We deliver meals and groceries over short city distances, and a courier costs too much for trips under 2 km.
We need a sidewalk delivery robot that drives itself to the customer, who then takes out the order.

1. Volume: 30 a year. Aim for US$15,000 a robot in parts and making, without the lidar, and US$10,000 for all tooling.
2. Load: 35 kg, as four grocery bags of 300 x 200 x 330 mm, standing. The loading edge must be 550 to 750 mm above the ground.
3. Driving: 1.8 m/s on the level. Loaded, it must climb 1:12 ramps without a time limit, cross 20 mm lips from a standstill, and stand on a 10 degree cross slope.
4. All wheels must bear when one stands 35 mm out of the plane of the others.
5. It must follow a curve of 1.8 m radius.
6. With its wheels straight it must fit our van bay: 1,500 long, 750 wide, 1,400 mm high. The van's ramp takes 180 kg empty.
7. Three hours' driving on a charge. Our depot chargers give 24 V, 10 A.
8. It works in rain and road splash, at 0 to 40 °C, and in full sun.
9. It carries our lidar: 103.3 mm across, 71.7 high, 0.83 kg, with a central 1/4-20 thread and two 4 mm pin holes 88.9 apart. While driving, the lidar needs a clear level view all round. Drop-offs must also be seen from 0.3 to 3 m ahead.
10. Anyone can stop it by a button, and our staff by radio. If power fails, it stays put on a ramp. Staff can then free it and push it.
11. The hold opens only to the customer's code, stays locked without power, and can then be opened by staff. The robot must not drive with it open.
12. Spilled food must wash out of the hold.

---

**What the sidewalk asks**

1. **Weights.** I estimate 140 kg empty, but the pieces may add up to about 160. I therefore size the drive for 195 kg loaded, or 1,910 N.
   - Ramp: 1,910 x (0.083 slope + 0.03 rolling) x 0.165 m = 36 N m at the axle.
   - 20 mm lip, with half the weight on the front wheels: 955 N x 78.7/145 x 0.165 = 86 N m, briefly.
   - Hard bump, dampers on their buffers: 3 kN of buffer and 0.7 kN of spring, times a lever of 1.25 in front and 1.3 behind. That is 4.7 and 4.8 kN a wheel.

**Turning without scrubbing**

2. **Steered front wheels, driven rear wheels.** Skid steering would save the linkage. On a wheelbase of 990 and a track of 540, though, sideways scrub resists with 0.7 x 1,910 x 0.495 = 660 N m, while the tyres can push round with only 0.7 x 1,910 x 0.27 = 360. Steering arms bent inward turn the inner wheel 37 degrees and the outer 28, which gives about 1.6 m radius at the rear axle.

3. **Steering drive.** A 60 W gearmotor turns the column through 18:72 gears: 0.19 N m x 71 x 0.7 x 4 x 0.96 = 36 N m. I estimate 18 N m for steering at a standstill. A second bearing beyond the pinion keeps the tooth load from bending the gearmotor's shaft.

**Four wheels on twisted paving**

4. **A front axle that rolls.** Each end of the robot has one swing arm across its width, so springs alone can't follow a twist. The front beam rolls 4.3 degrees each way in its cradle: 540 x tan 4.3 = 41 mm. This matters for braking too, because the brake acts through a differential and one lifted rear wheel would let the robot roll.

5. **Springs.** Four equal coil-over dampers carry body and load. Each 5 mm wire spring gives 15 N/mm x 18 mm = 270 N. Another 20 kg lowers the body about 2 mm, which the threaded spring seats take up.

6. **Front beam, stub axles and yokes.** 4.7 kN x 0.27 m = 1,270 N m bends the 50.8 x 38.1 x 3.2 box to about 220 MPa, and 260 at the hole for the roll tube. S235 would yield, so the beam is S355.
   - Stub axle, with the buffers home: 4.7 kN x 25 mm = 118 N m. A 15 mm seat would see about 355 MPa, which is the yield of its S355. The seat is therefore 20 mm, for 118 N m / 785 mm³ = 150 MPa, and the bar behind it 25 mm, to give the bearings a shoulder.
   - Yoke round the kingpin, at the beam's upper edge: (4.7 kN x 40 mm + 3.3 kN x 20 mm) / 1,219 mm³ = 208 MPa in 12 mm plate; 7.94 mm plate would see about 450. It is S355MC, which takes the tight fold. The extra thickness lies toward the beam, so that the steering arm keeps its full lock.

**Climbing and staying put**

7. **One motor and a differential.** A 500 W motor gives 2.08 N m at 2,300 rpm. Two helical stages, 17:66 and 17:92, make 21:1, so the axle gets 2.08 x 21 x 0.94 = 41 N m at 109 rpm; 1.8 m/s on 330 mm tyres needs about 104. Its peak is 100 N m. The final teeth then see 1,400 N / (20 x 1.5 x 0.3) = 156 MPa, which suits case-hardened 16MnCr5. Two hub motors would need no differential, but each would need its own controller, against the cost aim.

8. **Brake.** A spring-applied brake of 5 N m on the motor holds 105 N m at the axle; the ramp asks 26. A pull knob behind a screwed side panel frees it for pushing, out of a passer-by's reach.

9. **Half shafts.** With the buffers home, the shaft bends at its outer bearing with 4.8 kN x 54 mm = 260 N m, or 330 MPa at 20 mm diameter. Hence heat-treated 42CrMo4.

**A hold that four bags fit**

10. **Folded aluminium body on a steel frame.** A moulded shell would spend the tooling budget on one mould. Folded 5052 sheet needs none, and weighs a third of steel of the same thickness. Skins are 2.28 mm, deck and tray 3.04. The welded frame of 38.1 mm box section takes the wheel loads, and the body stands on it on six rubber mounts.

11. **Door hinged in the roof.** A flap hinged at the sill would block the sidewalk and let in rain. This door lifts to a small awning, held by two gas struts. The opening is about 400 mm high above a seal at 649. The bags stand two by two on a vacuum-formed liner with a flat floor of about 800 x 490, which lifts out for washing once four screws are undone.

12. **Lock.** A keypad in the door takes the customer's code, and a small motor draws the bolt. The bolt is sprung out, so it stays locked without power; staff then draw it with a key, by a lock in the sill and a cable inside the hold. A thief with a hex key could reach a knob behind a side panel, or a cable behind a skirt. A door switch in the stop chain prevents driving.

**Seeing over itself**

13. **Sensor tower.** The lidar stands on a 148 mm pedestal on a tower ahead of the hold, so its window clears the roof and all antennas. It can't see the ground close ahead, so a depth camera in the nose looks 35 degrees down. Two more cameras look forward through a dark acrylic visor, which floats on foam tape because it grows in the sun.

**Energy at the right price**

14. **Two 12 V, 55 Ah lead batteries.** They hold 1,320 Wh. Rolling takes about 150 W, and the electronics and brake about 100, so three hours need some 750 Wh. Lithium would save weight but costs more, and by my estimate the 180 kg limit allows 32 kg of lead. They lie low between the axles.

15. **Stop chain.** Key, stop button, radio relay, charging inlet and door switch lie in series with the coils of the contactor and brake relay. Any of them cuts traction and drops the brake, while the computer stays on.

16. **Leads.** Power runs on the left, most signals in the channels of the body rails. Leads to swing arms and door have slack loops, and rangers, encoders, fans, lock and keypad unplug by keyed M8 connectors. Each lead leaves the hold through its own membrane grommet.

**Making 30 a year**

- Frame and arms: sawn box section and laser-cut plate, welded in jigs.
- Body: laser-cut and folded, with punched louvre panels; the hold is seam welded against rain.
- Gearbox halves and wheels: sand-cast A356, with drafted walls and machined seats. The foam-filled tyres need split rims, so each wheel has a loose laser-cut ring.
- Fenders, pedestal and sensor housings: nylon powder printing, with no moulds.
- Shafts and hubs: turned. Gears: hobbed.
- Bought: motors, brake, bevel gears, bearings, dampers, struts, tyres, batteries and all electronics but the interface board.

**Assembly and service**

1. Weld and coat frame, arms, beam and knuckles.
2. Build the transaxle. Countershaft and differential get their bearings on the bench, so no ball carries a pressing force.
3. Clamp it on the rear arm; build axle and steering on the bench and set them in the front cradle.
4. Hang both arms, with their dampers already on, and bolt the dampers' heads to the frame.
5. Fit batteries and power plate, then electronics tray, deck and liner.
6. Screw down the finished hold and tower.
7. Plug in and close the panels, lift the skirts on to their pegs and screw them along the foot, then fit fenders and wheels.

The batteries lift out through a hatch under the liner. The skirts come off with the wheels on.

**Check against the brief**

- Volume: met; the only tooling is casting patterns, a forming plug, a louvre punch and welding jigs. Cost: not costed; folded sheet, printing, lead batteries and a single drive motor serve it. Parts, making and tooling still have to be priced against both aims.
- Load: met, the sums above include its 35 kg. Bags: met, 600 x 400 on a floor of 800 x 490, and 330 high in an opening of 400. Loading edge: met, 649 mm.
- Speed: met, 1.8 m/s. Ramp: 36 of 41 N m, which is enough only if the motor gives its 500 W continuously at 40 °C; its order must say so.
- Lip: 86 of 100 N m, but it needs a friction of 0.54; to be tested in the wet.
- Cross slope: I estimate tipping near 19 degrees; to be tested.
- Twist: met, 41 mm. Curve: met at the rear axle, 1.6 m; the outer front wheel runs on about 2.1 m.
- Van bay: met, 1,350 x 652 x 1,269 mm. At full lock the front tyres and fenders stand about 70 mm outside the body.
- Mass: not shown, 140 kg estimated and perhaps about 160 of 180; the pieces' weights have to be summed.
- Three hours: to be tested, since lead batteries give less at higher current, in the cold and with age. Parking at 20% leaves 1,056 Wh at best for the 750; the real capacity must be worked out from their data. 24 V charging at 10 A: met.
- Rain, heat and sun: to be tested.
- Lidar fit: met, by a 1/4-20 screw and two pins 88.9 apart. Level view: met, its window starts at 1,216 mm, and the posts and camera on the roofs end at 1,154. Drop-offs: seen from 0.2 to 3.8 m; detection to be tested.
- Stops and pushing: met by design on the level; on a ramp a stop is only as good as the holding. Holding: not met yet, since it needs grip at both rear wheels, and on one slick patch the robot could run down the ramp. A second spring-applied brake, freed by the same knob, must hold one half shaft; its torque, room and current have to be worked out.
- Door: met, its switch opens the stop chain. Lock: met, sprung shut and drawn by code or staff key. Washing: met, the liner lifts out.

Weak spots that stay open: with the buffers home, a rear wheel bearing sees about 7.3 kN, above its static rating of roughly 5, so repeated hard hits may dent it. Before release it needs a stronger bearing in a wider axle tube, or softer buffers. The front fenders pass the frame and skirts by only a few millimetres at full lock and bump, which must be checked against the tolerances of welding and printing.

A bent yoke I don't accept, because a front wheel that folds can turn the robot into someone. The yoke has to be tested, and stiffened further if it bends.

**A ramp that can let go**

The model below still has the single brake, which holds up its release to any sidewalk.

design.py (build123d, millimetres) builds the pieces and their assembly, and ends with product, the parts list, where each made piece names the folder of its shop programs. Its other words: bodies: what moves as one, the first standing still; joins: how the copies of a body hold; joints: a tree, each at 0 in the pose drawn; stops: copies that meet at the end of a range; loops: pins that close a linkage; couples: gears, screws, belts and cables; rolls: how it runs on the floor; springs: their two ends; cables: drawn only; order: each copy with the way it comes from, and how far; show: about six seconds of the product at work; along: threaded on before the wire is fixed; bends: pressed aside as the other moves; carries: the load of its use; yearly: how many are made in a year; spec: the ratings, loads, sizes and flows of such a product; drives: what moves each axis; tools: tool points with their payload. Part 1 of 6:

FILE: design.py
"""Sidewalk delivery robot: a folded aluminium cargo body on sprung scooter running gear.

x runs rearward, y to the robot's right, z up; the origin is on the floor under the rear axle.
"""

from collections import defaultdict
from contextlib import contextmanager
from math import acos, atan, atan2, copysign, cos, degrees, dist, hypot, pi, radians, sin, sqrt, tan

from build123d import *


X, Y, Z = Vector(1, 0, 0), Vector(0, 1, 0), Vector(0, 0, 1)
CUT = Mode.SUBTRACT
SIDES = (-1, 1)  # left, right

# ---------------------------------------------------------------- stock and fasteners
LIGHT, SKIN, PLATE, HEAVY, THICK, STOUT = 1.52, 2.28, 3.04, 4.76, 6.35, 12
BEND_R = {SKIN: 2.5, PLATE: 4, HEAVY: 5, THICK: 8, STOUT: 18}
TUBE, BEAM_W = 38.1, 50.8
FRAME_BOX, LIGHT_BOX, BEAM_BOX = (TUBE, 2.1, 3), (TUBE, 1.6, 3), (BEAM_W, 3.2, 5)  # box sections, all TUBE high: width, wall, corner
PITCH = {3: 0.5, 4: 0.7, 5: 0.8, 6: 1, 8: 1.25, 10: 1.5, 12: 1.75}
CLEAR = {3: 3.4, 4: 4.5, 5: 5.5, 6: 6.6, 8: 9, 10: 11}
CLINCH = {5: (6.4, 8.7, 2)}  # shank, body, height
PRESS, K5, H7 = 0.02, 0.01, 0.01  # on the diameter: tight in a bore, tight on a shaft under a ball bearing, and free round an outer ring that stands still
LEAD_IN = 0.5
RIVET_NUT, STANDOFF, WELL_NUT = (7, 12), (7.1, 8), (9.5, 14)  # M5: hole, length
WELL_FLANGE = 1
CRUSH_D, CRUSH_WALL, CRUSH_HOLE = 15.875, 3.2, 16  # sleeves where a bolt passes through box section
SEAL_T = 8  # foam tape and hollow rubber strip, before they are squeezed

# ---------------------------------------------------------------- wheels
WHEELBASE, TRACK, TYRE_R, TYRE_W = 990, 540, 165, 96
AXLE_Z, FRONT_X = TYRE_R, -WHEELBASE
BEAD_R, BEAD_W, RIM_R, RIM_W = 101.6, 64, 110, 74  # 8 inch rim
BARREL_R, SPOKE_Z, SPOKE_T, SPOKES = 94, 12, 15, 5
RIM_BOLTS, SPOKE_ANGLES, BEAD_STRETCH, BEAD_PINCH = 188, (25, 47), 0.4, 1  # the loose inner flange is screwed on behind each spoke
HUB_R, HUB_IN, HUB_OUT, HUB_CAP_D = 28, -25, 29, 40
NUT_WASHER = {"rear": 5, "front": 5, "column": 2}
FENDER_R, FENDER_W, FENDER_WALL, FENDER_ARC = 177, 108, 3, 108
FENDER_TURN, FENDER_TUCK = {"rear": 5, "front": -8}, 29  # over the top of the wheel its outer lip runs out, so that it rises inside the skirt
FENDER_HOLES, FENDER_HOLE_R, FENDER_TAB = (71, 99), 136, 8
FENDER_SHOULDER, FENDER_LIP = (163, 56, 27), 140  # the inboard shoulder follows the tyre, and passes under the upper rail at full lock and bump

# ---------------------------------------------------------------- body
HALF = 317.5
INNER = HALF - SKIN
DECK_Z = 520
FLOOR_Z = DECK_Z + PLATE
BOX_FRONT, BOX_REAR = -897, 62
SHOULDER_Z, ROOF_Z = 970, 1062
ROOF_HALF = HALF - (ROOF_Z - SHOULDER_Z)
SKIN_Z, SILL_Z, DOOR_Z, LIP = 527, 641, 647, 37
HINGE_Y, HINGE_Z, HINGE_L, HINGE_GAP, DOOR_SWING = -150, 1060.5, 950, 4, 90
HINGE_STUDS, HINGE_STUD_Y = [-830 + 165 * k for k in range(6)], 19
DOOR_X = -423  # keypad, pull and lock
PULL_Z, PULL_SIZE = 759, (147, 34)
GRIP_Z, GRIP_SIZE = 541, (100, 18)
KEYPAD_SIZE, KEYPAD_BODY, KEYPAD_HOLES = (148, 96), (112, 66), (132, 72)
SPEAKERS_X, SPEAKER_Z, SPEAKER_STUD = (-803, -31), 585, 46
LOCK_Y, LOCK_HOLES, LOCK_STROKE, DOOR_SWITCH_X = -293, 20, 12, -510
KEY_LOCK_AT = DOOR_X + 14, 550  # in the sill, straight under the lock's override
STRUT_FOOT, STRUT_HEAD, STRUT_X, STRUT_W, STRUT_N = (-270, 760), (-189, 989), (-865, 30), 9.6, 120  # the shut door rests by its weight
WALL_SCREWS, WALL_SCREW_IN = (-230, -60, 60, 230), 19
DUCT_X, COAX_AT, POD_LEAD_Z = 41, (62, 990), 1023
WALL_DUCTS = {"Rear speaker": (DUCT_X, -274, 4), "Keypad": (DUCT_X, -36, 4), "Left coax": (DUCT_X, -12, 5), "Pod": (DUCT_X, 12, 5), "Right coax": (DUCT_X, 36, 5)}  # x, y, lead: a membrane grommet for each
WALL_TRUNKING, WALL_TRUNKING_Z, DOOR_TRUNKING, DOOR_TRUNKING_X, TRUNKING_WALL = (50, 25), (595, 925), (16, 10), (-338, -200), 1
HINGE_TIES, TIE_STAND = {"door": (-140, HINGE_Y - 45), "frame": (-10, HINGE_Y + 45)}, 7  # they hold the keypad's lead on each side of its slack loop
FOOT_LIP, DOOR_LIP_TRIM, DECK_SEAL = 26, 3.6, (19, 6)  # the lips of hood and sill stand on foam tape
WALL_FOOT = HALF - FOOT_LIP - 0.1
SKIRT_Z, NOSE_X, NOSE_Z, TAIL_Z = 135, -1082, 392, 385
FRONT_ARCH_R, REAR_ARCH_R = 211, 192
DECK_PEGS, TAIL_PEG, PEG_Y, PEG = (-980, -750, -520, -290), 40, 298, (6, 12)  # a skirt is lifted on to pegs under deck and tray, and screwed along its foot only
PEG_GROMMET, GROMMET_LIP = 10, 1.5
RAIL_SCREWS = [-725 + 121 * k for k in range(5)]
NOSE_SCREWS, NOSE_SCREW_X = (-240, 0, 240), -1039
NOSE_RANGERS, RANGER_DIP, RANGER_SPIGOT = [(u, 34) for u in (-200, 0, 200)], 10, 20  # dip: degrees below level
DEPTH_AT, DEPTH_DIP, DEPTH_HOLES, WEDGE_HOLES = (0, -18), 35, [(s * 47.5, 0) for s in SIDES], [(s * 28, -4) for s in SIDES]
BAY_X, BAY_Z, TAIL_LEAN = -250, 402, 15
TRAY_TOP = BAY_Z + PLATE
LOUVRE, LOUVRES_X, LOUVRES_Z = (105, 15, 7), (-161, -23), (433, 458, 483)
LOUVRE_SCREWS, LOUVRE_SCREW_Z = (-221, -92, 37), 499
TAIL = Plane((BOX_REAR, 0, FLOOR_Z), x_dir=Y, z_dir=(cos(radians(TAIL_LEAN)), 0, sin(radians(TAIL_LEAN))))  # outer face of the service panel
TAIL_H = (FLOOR_Z - BAY_Z) / cos(radians(TAIL_LEAN))
TAIL_TOP, TAIL_LOW = ([(y, v) for y in (-240, -80, 80, 240)] for v in (-19, -99))
TAIL_ENDS = [(s * 305, -56) for s in SIDES]
TAIL_SCREWS = TAIL_TOP + TAIL_LOW + TAIL_ENDS
CONTROLS_V, GUARD_SPAN, GUARDS_Y = -56, 56, (-296, -25, 24, 143, 223, 296)
CONTROLS = {"Key switch": (-260, 22), "Main switch": (-186, 22), "Charge inlet": (-75, 22), "Mode switch": (60, 12),
            "Reset button": (100, 12), "Stop button": (183, 22), "Whip antenna": (260, 12)}  # y, thread

# ---------------------------------------------------------------- sensor tower and roof
TOWER_FRONT, TOWER_REAR, BAND_Z, BAND_H = -1058, BOX_FRONT - STANDOFF[1] + SKIN, 958, 86
TOWER_RETURN, TOWER_TIES, TOWER_SIDE_SCREWS = 56, [(s * 275, 880) for s in SIDES], [(-940, s * 275) for s in SIDES]
TOWER_X, TOWER_L = (TOWER_FRONT + TOWER_REAR) / 2, TOWER_REAR - TOWER_FRONT
CAP_Z = BAND_Z + BAND_H
CAP_TOP = CAP_Z + HEAVY
CORNER_W, CORNER_INSERTS = 125, [(x, y) for x in (-60, 60) for y in (20, 105)]
PANE, SIDE_PANE, VISOR_LAP = 3, (108, 56), 12
BAND_GASKET, BAND_SHEET, VISOR_TAPE, VISOR_SCREWS = 1, 1.2, 1.5, [(-1039, s * 85) for s in SIDES]  # the gaskets squeezed and free
HOUSING_H, VISOR_HALF, BAND_ROOM = BAND_H - 2 * BAND_GASKET, HALF - CORNER_W, 96
CAMERAS = [(-1005, -90, 180), (-1005, 90, 180), (TOWER_X, -262, -90), (TOWER_X, 262, 90)]  # x, y, heading
LIDAR_X, LIDAR_D, LIDAR_H = -985, 103.3, 71.7
LIDAR_PINS = [(0, s * 88.9 / 2) for s in SIDES]
LIDAR_SCREW, LIDAR_WASHER = 15.9, 1.6  # length, thickness
PEDESTAL_W, PEDESTAL_H, PEDESTAL_SCREWS = 130, 148, [(x, y) for x in (-44, 44) for y in (-44, 44)]
POSTS, SHORT_POSTS, ACTION_CAMERA = (-955, 248), (-1020, 130), (-945, 125)
REAR_POSTS, EAR_R = (148, 130), 46
EAR_SCREWS = [(x, y) for x in (-15, 18) for y in (-80, -27, 27, 80)]
POD_AT, POD_TILT, POD_W = (116, 0, 992), 35, 76
POD_SCREWS = [(x, 0) for x in (88, 110)]
FAN_LEAN, FAN_BOX, FAN_Y, FAN_HOLES, FAN_DEPTH = 22, (276, 138), 66, 105, 30
FAN = Plane((158, 0, 270), x_dir=Y, z_dir=(cos(radians(FAN_LEAN)), 0, sin(radians(FAN_LEAN))))  # face of the fan box
FAN_TAB, FAN_LUG_HOLES, FAN_EYES = (-70, 92), [(24, -20), (48, -20)], [(s * 50, 25) for s in SIDES]
HANGER_Y, HANGER_Z = 55, 370
HANGER_LEAD_Z, LEAD_HOLE, LEAD_BORE = 365, 13.5, 11  # the camera's M8 plug, 10 across, passes the sleeve

# ---------------------------------------------------------------- frame
LOW_Z, LOW_Y, LOW_ENDS = 159, INNER - WELL_FLANGE - TUBE / 2, (RAIL_SCREWS[0] - 9, RAIL_SCREWS[-1] + 9)
CROSS_X, RAIL_Y, FRAME_TOP = (-690, -270), 140, 375
TOP_Z = FRAME_TOP - TUBE / 2
POST_H = FRAME_TOP - TUBE - LOW_Z - TUBE / 2
MOUNTS_X, MOUNT_H = (-950, -480, -30), TRAY_TOP - FRAME_TOP
BODY_RAIL_ENDS, BODY_RAIL_W, DECK_SCREWS, TRAY_SCREWS = (-1020, 10), 36, (-790, -680, -540, -400, -200, -90), (-200, -90)
BATTERY, BATTERIES_X, BATTERY_FLOOR, BATTERY_POSTS = (138, 230, 210), (-549, -411), 143, 85
SIDE_PAD, BATTERY_GAP = 4, 3
STRAP_ENDS = [x + s * (BATTERY[0] / 2 + BATTERY_GAP) for s, x in zip(SIDES, BATTERIES_X)]
STRAP_Z, STRAP_W = BATTERY_FLOOR + BATTERY[2] + 0.75 * SEAL_T, 40
HATCHES, HATCH_W = ((-660, -280), (-225, -5)), 2 * RAIL_Y - BODY_RAIL_W  # over the batteries and the computer
LID_LIFT, LID_LAP, LID_SEAL = 6, 28, (12, 4.5)
STRAP_SCREWS, PAN_SCREWS = (-642, -318), (-240, -80, 80, 240)
PAN_Z = LOW_Z - TUBE / 2 - LIGHT
POWER_Z, POWER_H, POWER_SCREWS = LOW_Z + TUBE / 2 + POST_H / 2, 146, (-55, 55)

# ---------------------------------------------------------------- suspension
PIVOT_Z, PIVOT_X = 152, {"front": -740, "rear": -220}
PIVOT_TUBE_D, PIVOT_TUBE_WALL, PIVOT_TUBE_L, PIVOT_D = 31.75, 3, 400, 15.875
BUSH_FLANGE, BUSH_D, BUSH_L = 3, 26.2, 25
ROLL_TUBE_L, ROLL_HOLE, ROLL_PAD, SHIM = 112, 32, (32, 4), 1  # the front axle rolls about its middle, so that four wheels bear on twisted ground
PIVOT_L, ROLL_L = (length + 2 * BUSH_FLANGE + 0.6 for length in (PIVOT_TUBE_L, ROLL_TUBE_L))
ROLL_X = [FRONT_X + s * (ROLL_L / 2 + SHIM + THICK / 2) for s in SIDES]
ARM_TOP = PIVOT_Z - PIVOT_TUBE_D / 2
ARM_Z, REAR_BAR_Z = ARM_TOP - TUBE / 2, ARM_TOP + TUBE / 2
ARM_Y, REAR_ARM_ENDS, REAR_BAR_X, REAR_BAR_L = {"front": 60, "rear": 170}, (-245, 137), 118, 390
LUG_H, LUG_GAP = 22, 20.4
DAMPER_X = {"front": ROLL_X[0], "rear": 66}
FRAME_FRONT = DAMPER_X["front"] - TUBE / 2
DAMPER_FOOT, DAMPER_HEAD = ARM_TOP + LUG_H, FRAME_TOP - TUBE - LUG_H
BUMP, DROOP, PISTON = 30, 14, (50, 58)  # a damper's stroke each way from the rated load, and where its piston then stands
DAMPER_L = DAMPER_HEAD - DAMPER_FOOT
BUFFER_D, BUFFER_L = 26, 22
SPRING_D, SPRING_WIRE, SPRING_COILS, SPRING_FITTED, SPRING_FREE, SPRING_SEAT = 45, 5, 6.5, 100, 118, 32  # 15 N/mm: the four carry 140 kg as drawn
AXLE_TUBE_D, AXLE_TUBE_WALL, CLAMP_SLIT, CLAMP_L, CLAMP_W, CLAMP_BOLT = 50.8, 6.35, 2, 80, 30, 32
CLAMP_H, CLAMP_BORE = AXLE_Z - ARM_TOP, AXLE_TUBE_D + 0.04
STAY_Y = TRACK / 2 - FENDER_W / 2 - FENDER_TAB

# ---------------------------------------------------------------- transaxle
GEARBOX_Y, GEARBOX_LEAN, HELIX, BACKLASH = 78, 45, 15, 0.08
FIRST_STAGE, FINAL_STAGE = (1.25, 17, 66), (1.5, 17, 92)  # module, pinion, wheel
COUNTER_AT = FINAL_STAGE[0] * sum(FINAL_STAGE[1:]) / 2 / cos(radians(HELIX))
MOTOR_AT = COUNTER_AT + FIRST_STAGE[0] * sum(FIRST_STAGE[1:]) / 2 / cos(radians(HELIX))
RATIO = FIRST_STAGE[2] / FIRST_STAGE[1] * FINAL_STAGE[2] / FINAL_STAGE[1]
FINAL_W, COUNTER_W, FIRST_W, FIRST_AT, PINION_W = 20, 24, 14, -19, 16
GASKET, CAVITY_R, CAVITY_H, CASE_WALL, EAR_H, DRAFT = 0.5, (77, 41), 33, 5, 13, 2
GASKET_SHEET, END_FLOAT = 0.6, 0.3
SOCKET_D, SOCKET_END, SOCKET_L, COUNTER_SEAT, PAD_H = 43, 54, 8, 27, 42
AXLE_FLANGE, AXLE_BOLTS, AXLE_THREAD, AXLE_WAIST = (80, 8), 66, 16, 44.5  # diameter and thickness; circle and tapped depth of six M6
DIFF_SEAT_D, COUNTER_SEAT_D = 47 + H7, 32 + H7  # bearings 6005 and 6002
DIFF_LIFT, DIFF_ASIDE = 14.5, 8  # the differential's way in: so far above its seat and off its axis, the final gear passes the countershaft's outer bearing
MOTOR_D, MOTOR_L, MOTOR_PILOT, MOTOR_BOLTS, BRAKE_L, BRAKE_BOLTS = 90, 165, 30, 72, 40, 72
DIFF_D, DIFF_BORE, DIFF_FLANGE, DIFF_BOLTS, DIFF_INSIDE, DIFF_END = 74, 64.6, 104, 90, 22, 28
BEVEL = (2.5, 12, 20)  # module, pinion, side gear
BEVEL_BACK, BEVEL_WASHER, BEVEL_SEAT, BEVEL_SEAT_R, BEVEL_SEAT_Z = 31.2, (18, 1.5), 32.75, 7.15, -10
JOURNAL_D, JOURNAL_FLATS, SHAFT_BAR, SHAFT_TIP = 17, 13, 25.4, 8
AXLE_BEARING_Y, AXLE_END, SHAFT_END, WHEEL_KEY = 210, 232, 320, (6, 45)
HUB_Y = TRACK / 2 + HUB_IN
ENCODER_Y, ENCODER_HOLES = 234, [(x, 47) for x in (-12, 12)]

# ---------------------------------------------------------------- steering
KINGPIN_Y, KINGPIN_D, KNUCKLE, KNUCKLE_H, KNUCKLE_BORE, THRUST = 215, 16, 31.75, 60, 20, 2.7
YOKE_GAP, YOKE_BACK, YOKE_W = 66, 46, BEAM_W
STEER_ARM, TIE_Z, BALL_W, ROD_END_L = (120, 12), 188, 14, 43
TIE_GRIP = BALL_W / 2 + 2  # ball and washer
COLUMN_X, PITMAN, STEER_RANGE = -950, (100, 20), 38
STEER_GEARS, STEER_W, COLUMN_BOLTS = (1.5, 18, 72), 15, 36
STEER_MOTOR_Y = STEER_GEARS[0] * sum(STEER_GEARS[1:]) / 2
PITMAN_Z = TIE_Z + TIE_GRIP
GEAR_HUB, GEAR_SEAL = (50, 20), (62, 7)  # the hub between gear and pitman arm, and the lip seal that runs on it: diameter, height
STEER_GEAR_Z = PITMAN_Z + THICK + GEAR_HUB[1]
HEAD_Z, HEAD_BOLTS, STEER_MOTOR_BOLTS, STEER_PLATE_BOLTS = 252, 62, 45, (-45, 45)
BEAM_FRONT = FRONT_X - BEAM_W / 2
OUTBOARD_D, OUTBOARD_H, OUTBOARD_ROOM, OUTBOARD_STEP = 56, 41, 30.5, -9  # the housing of the pinion's second bearing
GEAR_GUARD_WALL, GEAR_GUARD_RIM, GEAR_GUARD_ROOM, GEAR_GUARD_Z = 3, 6, (57, 29), PITMAN_Z + THICK + 1.5  # room: round gear and pinion
GEAR_GUARD_SCREWS, ENCODER_BOLTS = [(s * x, y) for s in SIDES for x, y in ((33, -56), (46, 46), (28, 92))], 43
HUB_L = HUB_OUT - HUB_IN  # over both bearings, in a front wheel and in the steering head
TIE_L = hypot(COLUMN_X + PITMAN[0] - FRONT_X - STEER_ARM[0], KINGPIN_Y - STEER_ARM[1] - PITMAN[1])

# ---------------------------------------------------------------- electrics
BOARD_SIZE, BOARD_AT, BOARD_HOLES, STANDOFF_H = (136, 84), (-145, -71), [(x, y) for x in (-50, 50) for y in (-31, 31)], 12
BOARD_TOP = BAY_Z + STANDOFF_H + 1.6
HEADERS, HEADER_SIZE, HEADER_FLANGE, PLUG_H = {"Power": -50, "Signal": 50}, (26, 42, 24), 12, 36  # two sealed 34-way headers, keyed differently
PLUGS = {"Power": ("Supply", "Key", "Stop", "Radio stop", "Charge", "Door", "Contactor", "Stop relay", "Lock", "Left fan", "Right fan", "Steering", "Throttle"),
         "Signal": ("Steering angle", "Left ranger", "Middle ranger", "Right ranger", "Tail ranger", "Left wheel", "Right wheel", "Mode", "Reset", "Keypad", "Computer")}
COVER_ROOM, COVER_WALL, COVER_SEAL, COVER_EARS = (BOARD_SIZE[0] + 2, BOARD_SIZE[1] + 2), 2.5, (5, 3), [(x, y) for x in (-80, 80) for y in (-30, 30)]
TRAY_UNITS = {"Computer": ((170, 130, 58), (-145, 45)), "Inertial unit": ((44, 44, 20), (0, 0)), "Converter": ((110, 74, 32), (-165, -235)),
              "Stop receiver": ((70, 50, 26), (-40, -235)), "Modem": ((100, 80, 30), (-180, 235)), "Network switch": ((80, 70, 28), (-85, 235)),
              "Lidar box": ((60, 60, 26), (-8, 235)), "Amplifier": ((60, 50, 24), (-12, 70))}  # size, place
POWER_UNITS = {"Breaker": ((46, 74, 40), (-160, 0)), "Fuse box": ((60, 96, 34), (-98, 0)), "Contactor": ((46, 60, 56), (-34, 0)),
               "Steering controller": ((52, 80, 26), (26, 0)), "Drive controller": ((120, 96, 46), (124, 0)),
               "Charge breaker": ((46, 30, 26), (-160, -56)), "Stop relay": ((46, 34, 30), (-34, -52)),
               "Battery guard": ((46, 30, 30), (-160, 56)), "Battery monitor": ((56, 34, 30), (-34, 52))}
FREEWHEEL_AT, KNOB_HOLE, KNOB_L = (288, 462), 10.5, 50  # the brake's pull knob, behind the screwed right louvre panel
TOWER_DUCT, TAIL_DUCT, TRAY_DUCTS = (-945, 0), (5, -68), (-235, -60, 60, 235)
BOX_DUCTS = {name: (x, -276, d) for name, x, d in (("Front speaker", -775, 4), ("Door", -584, 4), ("Lock", DOOR_X - 14, 4))}
LOOP_STAND = 18
CLIP_T, BRAKE_CLIPS = 1.6, [(u, -57) for u in (45, 115, 180)]  # P-clips; those of the brake's lead are on the power plate
RAIL_CLIPS, MOTOR_CLIP, ENCODER_CLIP = [(x, TOP_Z - 5) for x in (-520, -660, -750)], (-842, -RAIL_Y), (-770, 6 - RAIL_Y)  # for the steering's leads, outside and under the left rail, behind the wheel's sweep
LEAD_SOCKET, LEAD_PLUG, ANGLED_PLUG = (8, 7), (10, 26), (20, 12)  # M8 x 1 connectors: thread and its length; nut and length; where the lead leaves an angled plug
RAIL_WINDOW, RAIL_DUCTS, RAIL_LOOPS, DECK_LOOPS = 66, {-1: (-700, -310), 1: (-830, -700, -310)}, (-505, -375), [(-340, -235), (-340, 235), (-560, 235)]
DUCT_D, SMALL_DUCT, CAP_DUCTS = 44, 16, [(LIDAR_X + 10, 0), (ACTION_CAMERA[0], ACTION_CAMERA[1] - 28)]


# ================================================================ features that many pieces use
def across(x):
    """Sketch plane at x: y to the right, z up."""
    return Plane.YZ.offset(x)


def along(y):
    """Sketch plane at y: x to the right, z up; it faces left."""
    return Plane.XZ.offset(-y)


def level(z):
    return Plane.XY.offset(z)


def polar(r, angle, centre=(0, 0)):
    return centre[0] + r * cos(radians(angle)), centre[1] + r * sin(radians(angle))


def bolt_circle(d, count, start=0, centre=(0, 0)):
    return [polar(d / 2, start + 360 * k / count, centre) for k in range(count)]


def corners(w, h, centre=(0, 0)):
    return [(centre[0] + i * w / 2, centre[1] + j * h / 2) for i in SIDES for j in SIDES]


def perforation(d, pitch, centre):
    """A staggered field of hole centres inside a circle."""
    n = round(d / pitch)
    field = [((i + j % 2 / 2) * pitch, j * pitch * sqrt(3) / 2) for i in range(-n, n + 1) for j in range(-n, n + 1)]
    return [(centre[0] + u, centre[1] + v) for u, v in field if hypot(u, v) <= d / 2]


def outline(points):
    """A sketch through corners (u, v), or (u, v, radius) where they are rounded."""
    spots, ends, edges = [Vector(*p[:2]) for p in points], [], []
    for k, (here, point) in enumerate(zip(spots, points)):
        back, on = ((spots[j % len(spots)] - here).normalized() for j in (k - 1, k + 1))
        half, r = radians(back.get_angle(on) / 2), point[2] if len(point) > 2 else 0
        ends.append((here + back * (r / tan(half)), here + on * (r / tan(half))))
        if r:
            edges.append(Edge.make_three_point_arc(ends[-1][0], here + (back + on).normalized() * (r / sin(half) - r), ends[-1][1]))
    edges += [Edge.make_line(a[1], b[0]) for a, b in zip(ends, ends[1:] + ends[:1])]
    face = Face(Wire(edges))
    return face if face.normal_at().Z > 0 else -face


def pad(w, h, r=0, at=(0, 0)):
    """A rectangular sketch with round corners."""
    return outline([(at[0] + i * w / 2, at[1] + j * h / 2, *([r] if r else [])) for i, j in ((-1, -1), (1, -1), (1, 1), (-1, 1))])


def inset(points, d):
    """The line through points, moved d to its left."""
    spots = [Vector(*p) for p in points]
    left = [Z.cross(b - a).normalized() for a, b in zip(spots, spots[1:])]
    pairs = zip([left[0], *left], [*left, left[-1]])
    return [tuple(p + (a + b) * (d / (1 + a.dot(b))))[:2] for p, (a, b) in zip(spots, pairs)]


def folded(points, t):
    """The section of a bent sheet: one face runs through points, the metal lies to the left."""
    near, far, r = list(points), inset(points, t), BEND_R[t]
    for k in range(1, len(points) - 1):
        a, b, c = (Vector(*p) for p in points[k - 1:k + 2])
        radii = (r + t, r) if (b - a).cross(c - b).Z > 0 else (r, r + t)
        near[k], far[k] = (*near[k], radii[0]), (*far[k], radii[1])
    return outline(near + far[::-1])


def prism(sketch, plane, depth, mode=Mode.ADD, taper=0):
    extrude(plane * sketch, amount=depth, taper=taper, mode=mode)


def block(x, y, z, mode=Mode.ADD):
    """A box between two values on each axis."""
    add(Solid.make_box(*(abs(b - a) for a, b in (x, y, z)), Plane((min(x), min(y), min(z)))), mode=mode)


def rods(plane, points, d, depth, mode=Mode.ADD):
    """Cylinders that stand on a plane; a negative depth goes behind it."""
    way = plane.z_dir if depth > 0 else -plane.z_dir
    add([Solid.make_cylinder(d / 2, abs(depth), Plane(plane.from_local_coords(p), z_dir=way)) for p in points], mode=mode)


def holes(plane, points, d, depth):
    rods(plane, points, d, depth, CUT)


def cones(points, d, z0, z1, mode=Mode.ADD):
    """Drafted bosses, d across at z0."""
    tip = d / 2 - abs(z1 - z0) * tan(radians(DRAFT))
    add([Solid.make_cone(d / 2, tip, abs(z1 - z0), Plane((*c, z0), z_dir=(0, 0, z1 - z0))) for c in points], mode=mode)


def lead_in(points, d, z, way):
    """Chamfers the mouths, at z, of holes that run up (1) or down (-1) from there."""
    add([Solid.make_cone(d / 2 + LEAD_IN, d / 2 - LEAD_IN, 2 * LEAD_IN, Plane((*c, z), z_dir=way * Z)) for c in points], mode=CUT)


def shaft_bore(d, z0, z1):
    """A bore along Z with a lead-in at each end."""
    r = d / 2
    turned([(0, z0), (r + LEAD_IN, z0), (r, z0 + LEAD_IN), (r, z1 - LEAD_IN), (r + LEAD_IN, z1), (0, z1)], CUT)


def border(w, h, r, width, plane, t):
    """A closed strip round a rectangle."""
    prism(pad(w + 2 * width, h + 2 * width, r + width), plane, t)
    prism(pad(w, h, r), plane, t, CUT)


def turned(profile, mode=Mode.ADD):
    """A profile of (radius, z) revolved about Z."""
    revolve(Plane.XZ * outline(profile), Axis.Z, mode=mode)


def sleeve(bore, d, z0, z1, edge=0):
    """The profile of a plain ring, with chamfers outside."""
    rim = [(d / 2 - edge, z0), (d / 2, z0 + edge), (d / 2, z1 - edge), (d / 2 - edge, z1)] if edge else [(d / 2, z0), (d / 2, z1)]
    return [(bore / 2, z0), *rim, (bore / 2, z1)]


def flange(a, b, base, leg, t, length, relief=3):
    """Bends a leg up along the edge a-b of a sheet's outer face; base points from that edge into the sheet."""
    a, b, base, leg = Vector(a), Vector(b), Vector(base).normalized(), Vector(leg).normalized()
    angle = base.get_angle(leg)
    root = (BEND_R[t] + t) / tan(radians(angle / 2)) + 0.6 * t
    plane = Plane((a + b) / 2, x_dir=base, z_dir=base.cross(leg))
    span = (b - a).length / 2
    extrude(plane * pad(root + 3, t + 2, at=((root - 3) / 2, t / 2)), amount=span + relief, both=True, mode=CUT)
    extrude(plane * folded([polar(length, angle), (0, 0), (root, 0)], t), amount=span, both=True)


def louvre(plane, mode=Mode.ADD):
    """The wedge of one louvre on a plane, open toward -y."""
    l, w, h = LOUVRE
    foot = plane * Face(Wire.make_polygon([(-l / 2, -w / 2), (l / 2, -w / 2), (l / 2, w / 2), (-l / 2, w / 2)]))
    ridge = [(-l / 2 + h, -w / 2, h), (l / 2 - h, -w / 2, h)]
    walls = [[(-l / 2, -w / 2), *ridge, (l / 2, -w / 2)], [(-l / 2, w / 2), *ridge, (l / 2, w / 2)],
             [(-l / 2, -w / 2), ridge[0], (-l / 2, w / 2)], [(l / 2, -w / 2), ridge[1], (l / 2, w / 2)]]
    add(Solid(Shell([foot, *(plane * Face(Wire.make_polygon(wall)) for wall in walls)])).fix(), mode=mode)


def mirrored(part, plane=Plane.XZ):
    with BuildPart() as p:
        add(mirror(part, plane, mode=Mode.PRIVATE))
    return p.part


# ================================================================ wheels and fenders
def wheel_windows():
    """Five wide windows between the pairs of spokes, five narrow ones inside them."""
    wide = outline([(32, 0, 5), (*polar(90, -21.5), 4), (92, 0, 40), (*polar(90, 21.5), 4)])
    narrow = outline([(46, 0, 2), (90, -12, 3), (90, 12, 3)])
    return [Rot(0, 0, 360 / SPOKES * (k + shift)) * window for k in range(SPOKES) for window, shift in ((wide, 0), (narrow, 0.5))]


def wheel_profile(hub, rim):
    """Hub and barrel lean away from the back of the spokes, where the mould parts."""
    lean = tan(radians(DRAFT))
    face = SPOKE_Z + SPOKE_T
    inside, outside = rim[0][1], rim[-1][1]
    return [*hub, (HUB_R - (SPOKE_Z - hub[-1][1]) * lean, hub[-1][1]), (HUB_R, SPOKE_Z, 3), (BARREL_R, SPOKE_Z, 1.5), (BARREL_R + (SPOKE_Z - inside) * lean, inside),
            *rim, (BARREL_R + 0.5 + (outside - face) / 4, outside), (BARREL_R + 0.5, face, 1.5), (HUB_R, face), (HUB_R - (hub[0][1] - face), hub[0][1])]


RIM = [(BEAD_R - 1, -BEAD_W / 2), (BEAD_R, 4 - BEAD_W / 2), (BEAD_R, BEAD_W / 2), (RIM_R, BEAD_W / 2), (RIM_R, RIM_W / 2 - 1), (RIM_R - 1, RIM_W / 2)]
RIM_SCREWS = [c for angle in SPOKE_ANGLES for c in bolt_circle(RIM_BOLTS, SPOKES, angle)]


def bearing_bore(z0, z1, d=35, w=11, land=30):
    """Two seats for bearings, 6202 if not said otherwise, with a shoulder between, from the top down."""
    r = (d - PRESS) / 2
    return [(r + 0.5, z1), (r, z1 - 0.5), (r, z1 - w), (land / 2, z1 - w), (land / 2, z0 + w), (r, z0 + w), (r, z0 + 0.5), (r + 0.5, z0)]


REAR_HUB = [(10.5, HUB_OUT), (10, HUB_OUT - 0.5), (10, HUB_IN + 0.5), (10.5, HUB_IN)]
FRONT_HUB = bearing_bore(HUB_IN, HUB_OUT, 42, 12, 36)  # bearings 6004


def wheel(hub, rim=RIM):
    """A split rim: its bed is open on the inner side, where the tyre slides on."""
    with BuildPart() as p:
        turned(wheel_profile(hub, rim))
        for window in wheel_windows():
            prism(window, level(SPOKE_Z), SPOKE_T + 0.5, CUT, taper=-DRAFT)
        cones(RIM_SCREWS, 14, SPOKE_Z, rim[0][1])
    return p.part


def make_rear_wheel():
    with BuildPart() as p:
        add(wheel(REAR_HUB))
        holes(level(-BEAD_W / 2), RIM_SCREWS, 5, 15)
        block((0, 12.8), (-WHEEL_KEY[0] / 2, WHEEL_KEY[0] / 2), (HUB_IN, HUB_OUT), CUT)  # DIN 6885 keyway
    return p.part


def make_front_wheel():
    with BuildPart() as p:
        add(wheel(FRONT_HUB))
        holes(level(-BEAD_W / 2), RIM_SCREWS, 5, 15)
    return p.part


def make_rim_ring():
    """The loose inner flange of a wheel."""
    with BuildPart() as p:
        turned(sleeve(RIM_BOLTS - 14, 2 * RIM_R, -HEAVY, 0))
        holes(Plane.XY, RIM_SCREWS, CLEAR[5], -HEAVY)
    return p.part


def make_hub_cap():
    """Pushed on over the wheel's nut, which stands on z = 0."""
    r = HUB_CAP_D / 2
    with BuildPart() as p:
        turned([(r - 2, -1.5), (r, -1.5), (r, 20, 7), (0, 20), (0, 0.5), (r - 2, 0.5)])
        prism(hexagon(NUTS[12][0] - 0.06), Plane.XY, 18, CUT)
    return p.part


def make_tyre():
    """The two flanges pinch its beads, and so carry the drive's torque."""
    bead = BEAD_W / 2 + BEAD_PINCH
    half = [(BEAD_R - BEAD_STRETCH, bead), (RIM_R + 0.3, bead), (RIM_R + 1.5, 41, 3), (128, TYRE_W / 2, 30), (157, TYRE_W / 2 - 1, 20), (TYRE_R, 18, 60)]
    with BuildPart() as p:
        turned(half + [(r, -z, *rest) for r, z, *rest in half[::-1]])
        for z in (-15, 15):
            turned(sleeve(2 * TYRE_R - 7, 2 * TYRE_R + 2, z - 2, z + 2), CUT)
        add([Rot(0, 0, 12 * k + 3 * s) * Pos(TYRE_R - 4, 0, 35 * s) * Rot(0, -22 * s, 0) * Box(9, 4, 26, mode=Mode.PRIVATE) for k in range(30) for s in SIDES], mode=CUT)  # tread
    return p.part


def make_fender_left():
    """A crowned arc about Y, from +x upward; its tail is cut back on the inner side."""
    w, t = FENDER_W / 2, FENDER_WALL
    shoulder, side, corner = FENDER_SHOULDER
    low, high = FENDER_HOLE_R - 12, FENDER_HOLE_R + 10
    with BuildPart() as p:
        outside = [(TYRE_R + 1, -w), (FENDER_R - 7, 4 - w, 6), (FENDER_R + 1.5, 0, 160), (shoulder, side, corner), (FENDER_LIP, side)]
        inside = [(TYRE_R + 1, 4 - w), (FENDER_R - 9.8, 5.5 - w, 3), (FENDER_R + 1.5 - t, 0, 157), (shoulder - 2.3, side - t, corner - t), (FENDER_LIP, side - t)]
        revolve(outline(outside + inside[::-1]), Axis((0, 0, 0), (0, -1, 0)), FENDER_ARC)
        first, last = FENDER_HOLES
        tab = [(*polar(low, first - 5), 6), (*polar(low, last + 5), 6), (*polar(high, last + 5), 4), (*polar(high, (first + last) / 2), 100), (*polar(high, first - 5), 4)]
        prism(outline(tab), along(w + FENDER_TAB), FENDER_TAB + 1)  # screwed from inboard, so that no head faces the tyre
        holes(along(w + FENDER_TAB), [polar(FENDER_HOLE_R, a) for a in FENDER_HOLES], 6, FENDER_TAB)
        prism(outline([(w + 5, 66), (8, 66, 8), (-4, 0, 14), (26 - w, 0, 6), (-w - 5, 22), (-w - 5, -9), (w + 5, -9)]), across(120), 70, CUT)
        prism(outline([(-FENDER_R, -w - 1), (122, -w - 1), (56, -FENDER_TUCK, 100), (-FENDER_R, -FENDER_TUCK)]), Plane.XY, FENDER_R + 5, CUT)
    return p.part


def make_fender_right():
    return mirrored(make_fender_left())


# ================================================================ lower body
def tail_x(z):
    """Where the face of the service panel lies at a height."""
    return BOX_REAR + (FLOOR_Z - z) * tan(radians(TAIL_LEAN))


def make_skirt_left():
    front, rear = (FRONT_X, AXLE_Z), (0, AXLE_Z)
    step, top, ledge = BAY_X - 5, DECK_Z - GROMMET_LIP, BAY_Z - GROMMET_LIP
    with BuildPart() as p:
        with BuildSketch(along(-INNER)):
            with BuildLine():
                Polyline(polar(REAR_ARCH_R, 109, rear), (tail_x(BAY_Z), TAIL_Z), (tail_x(BAY_Z), ledge), (step, ledge), (step, top),
                         (TOWER_FRONT, top), (NOSE_X, NOSE_Z), polar(FRONT_ARCH_R, 78, front))
                RadiusArc(polar(FRONT_ARCH_R, 78, front), polar(FRONT_ARCH_R, 10, front), FRONT_ARCH_R)
                Polyline(polar(FRONT_ARCH_R, 10, front), (FRONT_X + 214, SKIRT_Z), (-207, SKIRT_Z), (-203, 200))
                RadiusArc((-203, 200), polar(REAR_ARCH_R, 109, rear), 165)
            make_face()
        extrude(amount=SKIN)
        flange((-1020, -HALF, top), (step - 7, -HALF, top), -Z, Y, SKIN, 30)
        flange((step + 20, -HALF, ledge), (70, -HALF, ledge), -Z, Y, SKIN, 30)
        holes(level(top), [(x, -PEG_Y) for x in DECK_PEGS], PEG_GROMMET, -SKIN)
        holes(level(ledge), [(TAIL_PEG, -PEG_Y)], PEG_GROMMET, -SKIN)
        holes(along(-INNER), [(x, LOW_Z) for x in RAIL_SCREWS], CLEAR[5], SKIN)
    return p.part


def make_skirt_right():
    return mirrored(make_skirt_left())


NOSE = Plane(((TOWER_FRONT + NOSE_X) / 2, 0, (DECK_Z + NOSE_Z) / 2), x_dir=-Y, z_dir=(NOSE_Z - DECK_Z, 0, TOWER_FRONT - NOSE_X))
NOSE_LEAN = degrees(atan2(TOWER_FRONT - NOSE_X, DECK_Z - NOSE_Z))
RANGER_FACE, DEPTH_FACE = (Plane.XY.rotated((NOSE_LEAN + dip, 0, 0)).offset(reach) for dip, reach in ((RANGER_DIP, 24), (DEPTH_DIP, 21)))  # seen from their place on the nose
WEDGE_SCREWS = [(DEPTH_AT[0] + u, DEPTH_AT[1] + v) for u, v in WEDGE_HOLES]


def make_nose():
    with BuildPart() as p:
        section = folded([(TOWER_FRONT + 30, DECK_Z), (TOWER_FRONT, DECK_Z), (NOSE_X, NOSE_Z), (NOSE_X + 26, NOSE_Z)], SKIN)
        extrude(along(0) * section, amount=INNER - 0.3, both=True)
        holes(level(DECK_Z), [(NOSE_SCREW_X, y) for y in NOSE_SCREWS], CLEAR[5], -SKIN)
        for at in NOSE_RANGERS:
            prism(pad(RANGER_SPIGOT + 0.4, RANGER_SPIGOT + 0.4, 2, at), NOSE, -SKIN, CUT)
        holes(NOSE, [DEPTH_AT], 22.2, -SKIN)
        holes(NOSE, WEDGE_SCREWS, CLEAR[4], -SKIN)
    return p.part


def make_ranger_seat():
    """Aims a ranger below level; its square spigot clocks it in the nose."""
    with BuildPart() as p:
        rods(RANGER_FACE, [(0, 0)], 32, -36)
        block((-20, 20), (-30, 30), (-30, 0), CUT)
        prism(pad(RANGER_SPIGOT, RANGER_SPIGOT, 2), Plane.XY, -SKIN)
        holes(RANGER_FACE, [(0, 0)], 22.2, -17)
        holes(RANGER_FACE, [(0, 0)], 12, -32)
    return p.part


def make_camera_wedge():
    """Aims the depth camera at the ground, which it sees from 0.2 m to 3.8 m ahead."""
    low, high = (tuple(DEPTH_FACE.from_local_coords((0, s * 15)))[1:] for s in SIDES)
    with BuildPart() as p:
        extrude(across(0) * outline([(low[0], 0), (18, 0), (18, 4, 4), (*high, 1), low]), amount=56, both=True)
        holes(DEPTH_FACE, [(0, 0)], 14, -32)
        holes(DEPTH_FACE, DEPTH_HOLES, CLEAR[4], -4)
        holes(DEPTH_FACE.offset(-4), DEPTH_HOLES, 8.5, -24)
        holes(Plane.XY, WEDGE_HOLES, 5, 8)
    return p.part


LOUVRE_PANEL = [(BAY_X, BAY_Z + 2), (tail_x(BAY_Z + 2), BAY_Z + 2), (tail_x(FLOOR_Z), FLOOR_Z), (BAY_X, FLOOR_Z)]


def make_louvre_panel_left():
    with BuildPart() as p:
        prism(outline(LOUVRE_PANEL), along(-INNER), SKIN)
        for x in LOUVRES_X:
            for z in LOUVRES_Z:
                louvre(Plane((x, -HALF, z), x_dir=X, z_dir=-Y))
                louvre(Plane((x, -INNER, z), x_dir=X, z_dir=-Y), CUT)
        holes(along(-INNER), [(x, LOUVRE_SCREW_Z) for x in LOUVRE_SCREWS], CLEAR[5], SKIN)
    return p.part


def make_louvre_panel_right():
    return mirrored(make_louvre_panel_left())


GUARD_HOLES = [(y, CONTROLS_V + s * GUARD_SPAN / 2) for y in GUARDS_Y for s in SIDES]


def make_service_panel():
    with BuildPart() as p:
        prism(pad(2 * INNER - 0.6, TAIL_H - 1, 1, (0, -(TAIL_H + 1) / 2)), Plane.XY, -SKIN)
        holes(Plane.XY, TAIL_SCREWS, CLEAR[5], -SKIN)
        holes(Plane.XY, GUARD_HOLES, CLEAR[4], -SKIN)
        for y, thread in CONTROLS.values():
            holes(Plane.XY, [(y, CONTROLS_V)], thread + 0.3, -SKIN)
    return p.part


def fan_side(s):
    """The outer face of a side of the fan box, in the box's own frame: u up its face, v out of it."""
    return Plane((s * FAN_BOX[0] / 2, 0, 0), x_dir=Y, z_dir=X)


def make_fan_box():
    w, h = FAN_BOX[0] / 2, FAN_BOX[1] / 2
    (u, v), side = FAN_TAB, h - 11
    with BuildPart() as p:
        prism(outline([(-w, -h, 5), (w, -h, 5), (w, h, 5), (u + 28, h, 4), (u + 28, v + 22, 8), (u - 28, v + 22, 8), (u - 28, h, 4), (-w, h, 5)]), Plane.XY, -SKIN)
        for s in SIDES:
            flange((s * w, 14, 0), (s * w, side, 0), -s * X, -Z, SKIN, FAN_DEPTH)
            holes(fan_side(s), FAN_LUG_HOLES, CLEAR[5], -s * SKIN)
            holes(Plane.XY, corners(FAN_HOLES, FAN_HOLES, (s * FAN_Y, 0)), CLEAR[4], -SKIN)
        flange((w, -side, 0), (w, -34, 0), -X, -Z, SKIN, FAN_DEPTH)
        prism(outline([(-side, -9), (-80, -9, 10), (-120, -FAN_DEPTH, 3), (-side, -FAN_DEPTH)]), fan_side(1), -SKIN)  # the spur under its right corner
        field = [c for s in SIDES for c in perforation(104, 8.5, (s * FAN_Y, 0))]
        holes(Plane.XY, [c for c in field if all(dist(c, eye) > 8.8 for eye in FAN_EYES)], 5, -SKIN)
        holes(Plane.XY, FAN_EYES, 8, -SKIN)
        holes(Plane.XY, [FAN_TAB], 22.2, -SKIN)
    return p.part


HANGER_HOLES = [(s * 21, TOP_Z - HANGER_Z + 8) for s in SIDES]


def make_camera_hanger():
    """A white teardrop under the service panel, round the kerb camera."""
    with BuildPart() as p:
        prism(outline([(-34, 27, 3), (-30, -12, 12), (0, -32, 22), (30, -12, 12), (34, 27, 3)]), Plane.XY, 5)
        turned([(0, 5), (16, 5), (16, 15), (22, 21), (22, 27), (20, 29), (0, 29)])
        holes(level(29), [(0, 0)], 22.2, -24)
        holes(Plane.XY, [(0, HANGER_LEAD_Z - HANGER_Z)], LEAD_BORE, 5)
        holes(Plane.XY, HANGER_HOLES, CLEAR[5], 5)
        holes(level(5), HANGER_HOLES, 10.5, 24)
    return p.part


# ================================================================ cargo box
RIGHT_SIDE = [(HALF, SKIN_Z), (HALF, SHOULDER_Z), (ROOF_HALF, ROOF_Z), (HINGE_Y + HINGE_GAP, ROOF_Z)]
LEFT_SIDE = [(HINGE_Y - HINGE_GAP, ROOF_Z), (-ROOF_HALF, ROOF_Z), (-HALF, SHOULDER_Z), (-HALF, DOOR_Z)]
SEAL_GAP, SEAL_BAND, SEAL_BULB = 7, 12, 6.2
SLOPE = Plane((DOOR_X, -(HALF + ROOF_HALF) / 2, (SHOULDER_Z + ROOF_Z) / 2), x_dir=X, z_dir=(0, -1, 1))
BOX_L = BOX_REAR - BOX_FRONT


def end_wall(x, inward):
    """An end of the box, with its outer face at x. It is seam welded into hood and sill, and has a bare edge for the door's seal."""
    # Its foot stands out below its edge, so that the bend needs no relief; it is bedded in sealant, which isn't drawn
    right, left, r = inset(RIGHT_SIDE, SKIN), inset(LEFT_SIDE, SEAL_GAP), BEND_R[SKIN]
    low, slot = SKIN_Z + SKIN, LIP - HALF + 0.1
    edge = [(-INNER, low, r), (-WALL_FOOT, low), (-WALL_FOOT, FLOOR_Z), (WALL_FOOT, FLOOR_Z), (WALL_FOOT, low), (INNER, low, r), (*right[1], r), (*right[2], r),
            (HINGE_Y + 12, right[3][1]), (HINGE_Y + 12, left[0][1]), *left[1:3], (left[3][0], SILL_Z + 0.1), (slot, SILL_Z + 0.1), (slot, SILL_Z - SKIN), (-INNER, SILL_Z - SKIN, r)]
    with BuildPart() as p:
        prism(outline(edge), across(x), inward * SKIN)
        flange((x, -WALL_FOOT, FLOOR_Z), (x, WALL_FOOT, FLOOR_Z), Z, inward * X, SKIN, 32, relief=0)
        holes(level(FLOOR_Z), [(x + inward * WALL_SCREW_IN, y) for y in WALL_SCREWS], CLINCH[5][0], SKIN)
    return p.part


def make_front_wall():
    with BuildPart() as p:
        add(end_wall(BOX_FRONT, 1))
        holes(across(BOX_FRONT), TOWER_TIES, CLEAR[6], SKIN)
    return p.part


WALL_HOLES = [(-COAX_AT[0], COAX_AT[1]), (0, POD_LEAD_Z), COAX_AT]


def make_rear_wall():
    with BuildPart() as p:
        add(end_wall(BOX_REAR, -1))
        prism(pad(GRIP_SIZE[0] - 3.6, GRIP_SIZE[1] - 3.6, 2, (0, GRIP_Z)), across(BOX_REAR), -SKIN, CUT)
        holes(across(BOX_REAR), WALL_HOLES, SMALL_DUCT, -SKIN)
        holes(level(FLOOR_Z), [duct[:2] for duct in WALL_DUCTS.values()], SMALL_DUCT, SKIN)
    return p.part


def make_hood():
    with BuildPart() as p:
        prism(folded([(HALF - FOOT_LIP, SKIN_Z), *RIGHT_SIDE], SKIN), across(BOX_FRONT), BOX_L)
        holes(level(ROOF_Z), [(x, HINGE_Y + HINGE_STUD_Y) for x in HINGE_STUDS], 4, -SKIN)
        holes(level(ROOF_Z), EAR_SCREWS, CLINCH[5][0], -SKIN)
    return p.part

def make_sill():
    with BuildPart() as p:
        prism(folded([(LIP - HALF, SILL_Z), (-HALF, SILL_Z), (-HALF, SKIN_Z), (FOOT_LIP - HALF, SKIN_Z)], SKIN), across(BOX_FRONT), BOX_L)
        holes(along(-INNER), [c for x in SPEAKERS_X for c in perforation(68, 7, (x, SPEAKER_Z))], 3.5, SKIN)
        holes(along(-INNER), [(x + s * SPEAKER_STUD, SPEAKER_Z) for x in SPEAKERS_X for s in SIDES], 4, SKIN)
        prism(pad(12, 15, 1, (DOOR_X, LOCK_Y)), level(SILL_Z), -SKIN, CUT)
        holes(along(-INNER), [KEY_LOCK_AT], 22.3, SKIN)
        for s in SIDES:  # slots set the lock, and with it the squeeze of the seals
            prism(pad(CLEAR[4], 7.5, 1.5, (DOOR_X + s * LOCK_HOLES, LOCK_Y)), level(SILL_Z), -SKIN, CUT)
    return p.part


def make_door():
    with BuildPart() as p:
        prism(folded([*LEFT_SIDE, (LIP - HALF, DOOR_Z)], SKIN), across(BOX_FRONT), BOX_L)
        for x in (BOX_FRONT, BOX_REAR - DOOR_LIP_TRIM):  # the lip passes the end walls and wipes their seals, which close these corners
            block((x, x + DOOR_LIP_TRIM), (-HALF, LIP - HALF), (DOOR_Z, DOOR_Z + 5), CUT)
        prism(pad(PULL_SIZE[0] - 5.6, PULL_SIZE[1] - 5.6, 2, (DOOR_X, PULL_Z)), along(-INNER), SKIN, CUT)
        prism(pad(KEYPAD_BODY[0] + 1, KEYPAD_BODY[1] + 1, 3), SLOPE, -SKIN, CUT)
        holes(SLOPE, corners(*KEYPAD_HOLES), CLEAR[4], -SKIN)
        holes(level(ROOF_Z), [(x, HINGE_Y - HINGE_STUD_Y) for x in HINGE_STUDS], 4, -SKIN)
        prism(pad(18, 14, 0.8, (DOOR_X, LOCK_Y - 1.8)), level(DOOR_Z), SKIN, CUT)  # takes the lock's bolt, which a finger can press down from inside
    return p.part


def make_door_seal():
    """Edge trim with a bulb, on the edge of an end wall whose outer face is at x = 0 and which lies toward -x."""
    line = [(HINGE_Y + 12, ROOF_Z), *LEFT_SIDE[1:3], (-HALF, SILL_Z)]
    band = inset(line, SEAL_GAP - SEAL_BULB)
    with BuildPart() as p:
        prism(outline([band[0], (*band[1], 3), (*band[2], 3), band[3], *inset(line, SEAL_BAND)[::-1]]), across(-SKIN / 2 - 3), 6)
        prism(outline(inset(line, SEAL_GAP) + inset(line, SEAL_BAND + 1)[::-1]), across(-SKIN), SKIN, CUT)
    return p.part


def make_sill_seal():
    """A hollow strip from one edge seal to the other; the door's lip squeezes it by a quarter."""
    length = BOX_L - SKIN - 6
    with BuildPart() as p:
        prism(outline([(-6, 0), (6, 0), (6, SEAL_T, 4), (-6, SEAL_T, 4)]), across(-length / 2), length)
        prism(pad(8, 3, 1.4, (0, 3.5)), across(-length / 2), length, CUT)
    return p.part


def make_tower_gasket():
    """Foam tape up both sides of the front wall and across its top, squeezed 28% by the tower."""
    half = [(HALF, FLOOR_Z + 0.2), *RIGHT_SIDE[1:3]]
    line = half + [(-y, z) for y, z in half[::-1]]
    with BuildPart() as p:
        prism(outline(inset(line, SEAL_BAND + 0.5) + inset(line, SEAL_BAND + 12.5)[::-1]), across(BOX_FRONT), -SEAL_T)
    return p.part


def make_deck_seal():
    """Foam tape along a side of the deck, which the lip of hood or sill squeezes by a third."""
    with BuildPart() as p:
        prism(pad(BOX_L, DECK_SEAL[0]), Plane.XY, DECK_SEAL[1])
    return p.part


def cup(size, rim, depth):
    """A recessed grip that is bonded into a window of a skin."""
    w, h = size
    with BuildPart() as p:
        prism(pad(w, h, 3), Plane.XY, 1.5)
        prism(pad(w - 2 * rim, h - 2 * rim, 2), Plane.XY, -depth)
        prism(pad(w - 2 * rim - 4, h - 2 * rim - 4, 1), level(1.5), 0.5 - depth, CUT)
    return p.part


def make_door_pull():
    return cup(PULL_SIZE, 3, 20)


def make_rear_grip():
    return cup(GRIP_SIZE, 2, 12)


def make_antenna_plate():
    x, y = REAR_POSTS
    half = [(-32, 100, 10), (BOX_REAR + 6, 100, 20), (x - 30, y + EAR_R, 40), (x + EAR_R, y + EAR_R, 42), (x + EAR_R, y - 34, 40), (x - 12, 36, 50)]
    with BuildPart() as p:
        prism(outline(half + [(u, -v, r) for u, v, r in half[::-1]]), Plane.XY, HEAVY)
        holes(Plane.XY, [(x, -y), (x, y)], 16.5, HEAVY)
        holes(Plane.XY, EAR_SCREWS + POD_SCREWS, CLEAR[5], HEAVY)
    return p.part


def make_pod_fork():
    """Hangs from the antenna plate; its legs clamp the pod at the tilt that is set."""
    w, drop = POD_W / 2 + SKIN, ROOF_Z - POD_AT[2]
    with BuildPart() as p:
        prism(folded([(w, -drop - 12), (w, 0), (-w, 0), (-w, -drop - 12)], SKIN), across(-40), 54)
        extrude(along(0) * outline([(-40, -12), (-12, -drop - 12), (-40, -drop - 12)]), amount=w, both=True, mode=CUT)
        holes(Plane.XY, [(x - POD_AT[0], y) for x, y in POD_SCREWS], CLINCH[5][0], -SKIN)
        holes(along(w), [(0, -drop)], CLEAR[5], 2 * w)
    return p.part


def make_camera_pod():
    """A faceted shell that looks along +x."""
    with BuildPart() as p:
        side = outline([(-46, -14, 4), (-30, -32, 4), (30, -32, 4), (52, -20, 4), (52, 20, 4), (30, 32, 4), (-34, 32, 4), (-46, 18, 4)])
        extrude(along(0) * side, amount=POD_W / 2, both=True)
        for s in SIDES:
            prism(outline([(20, s * POD_W / 2), (54, s * (POD_W / 2 - 13)), (54, s * POD_W / 2)]), level(-33), 66, CUT)
        prism(pad(POD_W - 22, 52, 5), across(-28), 54, CUT)
        holes(across(52), [(0, 0)], 22.2, -28)
        holes(across(-46), [(0, 0)], 14, 20)
        for s in SIDES:
            holes(along(s * POD_W / 2), [(0, 0)], 6, s * 9)
    return p.part


# ================================================================ sensor tower
def make_tower_shell():
    with BuildPart() as p:
        half = [(TOWER_REAR, HALF - TOWER_RETURN), (TOWER_REAR, HALF), (TOWER_FRONT, HALF)]
        prism(folded(half + [(x, -y) for x, y in half[::-1]], SKIN), level(FLOOR_Z), BAND_Z - FLOOR_Z)
        holes(across(TOWER_REAR), TOWER_TIES, STANDOFF[0], -SKIN)
    return p.part


CORNER_SCREWS = [(TOWER_X + x, s * (HALF - y)) for s in SIDES for x, y in CORNER_INSERTS]
CAMERA_SCREWS = [polar(s * 10, heading, (x, y)) for x, y, heading in CAMERAS for s in SIDES]
TOWER_FEET = [(NOSE_SCREW_X, y) for y in NOSE_SCREWS] + TOWER_SIDE_SCREWS


def make_tower_shelf():
    """Floor and ceiling of the tower."""
    with BuildPart() as p:
        prism(pad(TOWER_L - 2 * SKIN, 2 * INNER, 3, (TOWER_X, 0)), Plane.XY, SKIN)
        holes(Plane.XY, CORNER_SCREWS + CAMERA_SCREWS, CLEAR[4], SKIN)
        holes(Plane.XY, VISOR_SCREWS, CLEAR[5], SKIN)
        holes(Plane.XY, TOWER_FEET, CLINCH[5][0], SKIN)
        holes(Plane.XY, [TOWER_DUCT], DUCT_D + 16, SKIN)
        for s in SIDES:
            prism(pad(80, 100, 12, (TOWER_X, s * 170)), Plane.XY, SKIN, CUT)
    return p.part


def make_corner_housing():
    """One end of the black band; its window faces -y."""
    l, h = TOWER_L / 2, HOUSING_H
    with BuildPart() as p:
        prism(outline([(-l, 0, 5), (l, 0, 5), (l, CORNER_W), (-l, CORNER_W)]), Plane.XY, h)
        block((7 - l, l - 7), (6, CORNER_W), (8, h - 8), CUT)
        prism(pad(BAND_ROOM, CORNER_W, 8, (0, 10 + CORNER_W / 2)), Plane.XY, h, CUT)
        prism(pad(SIDE_PANE[0] + 0.6, SIDE_PANE[1] + 0.6, 6, (0, h / 2)), along(0), -PANE, CUT)
        prism(pad(SIDE_PANE[0] - 12, SIDE_PANE[1] - 12, 3, (0, h / 2)), along(0), -6, CUT)
        for s in SIDES:  # the visor has 1 mm at each end to grow into
            block((s * l, s * (l - PANE - VISOR_TAPE)), (CORNER_W - VISOR_LAP - 1, CORNER_W), (0, h), CUT)
        holes(Plane.XY, CORNER_INSERTS, 5, h)
    return p.part


def make_side_window():
    with BuildPart() as p:
        prism(pad(*SIDE_PANE, 6), Plane.XY, PANE)
    return p.part


def make_visor():
    with BuildPart() as p:
        prism(pad(2 * (VISOR_HALF + VISOR_LAP), HOUSING_H - 2, 1), Plane.XY, PANE)
    return p.part


VISOR_BACK, VISOR_WINDOW = TOWER_FRONT + PANE + VISOR_TAPE, (2 * VISOR_HALF - 14, 56)
PEDESTAL_FEET = [(LIDAR_X + x, y) for x, y in PEDESTAL_SCREWS]


def clear_cap_fixings(plane, depth):
    """Notches for the nuts of the short posts and the pedestal's front screws."""
    holes(plane, [(SHORT_POSTS[0], s * SHORT_POSTS[1]) for s in SIDES], 32, depth)
    holes(plane, PEDESTAL_FEET[:2], 12, depth)


def make_visor_frame():
    """A channel between the corner housings, about the middle of the band; it backs the visor all round."""
    h, (w, window_h) = HOUSING_H / 2, VISOR_WINDOW
    with BuildPart() as p:
        extrude(along(0) * folded([(VISOR_BACK + 25, h), (VISOR_BACK, h), (VISOR_BACK, -h), (VISOR_BACK + 25, -h)], SKIN), amount=VISOR_HALF - 0.1, both=True)
        for s in SIDES:
            prism(pad(w / 2 - 8, window_h, 6, (s * (w / 4 + 4), 0)), across(VISOR_BACK), SKIN, CUT)
        holes(level(-h), VISOR_SCREWS, CLINCH[5][0], 2 * h)
        clear_cap_fixings(level(h), -SKIN)
    return p.part


def make_visor_tape():
    """It seals the visor, and shears as the acrylic grows in the sun."""
    with BuildPart() as p:
        prism(pad(2 * (VISOR_HALF + VISOR_LAP), VISOR_WINDOW[1] + 18), Plane.XY, VISOR_TAPE)
        prism(pad(*VISOR_WINDOW), Plane.XY, VISOR_TAPE, CUT)
    return p.part
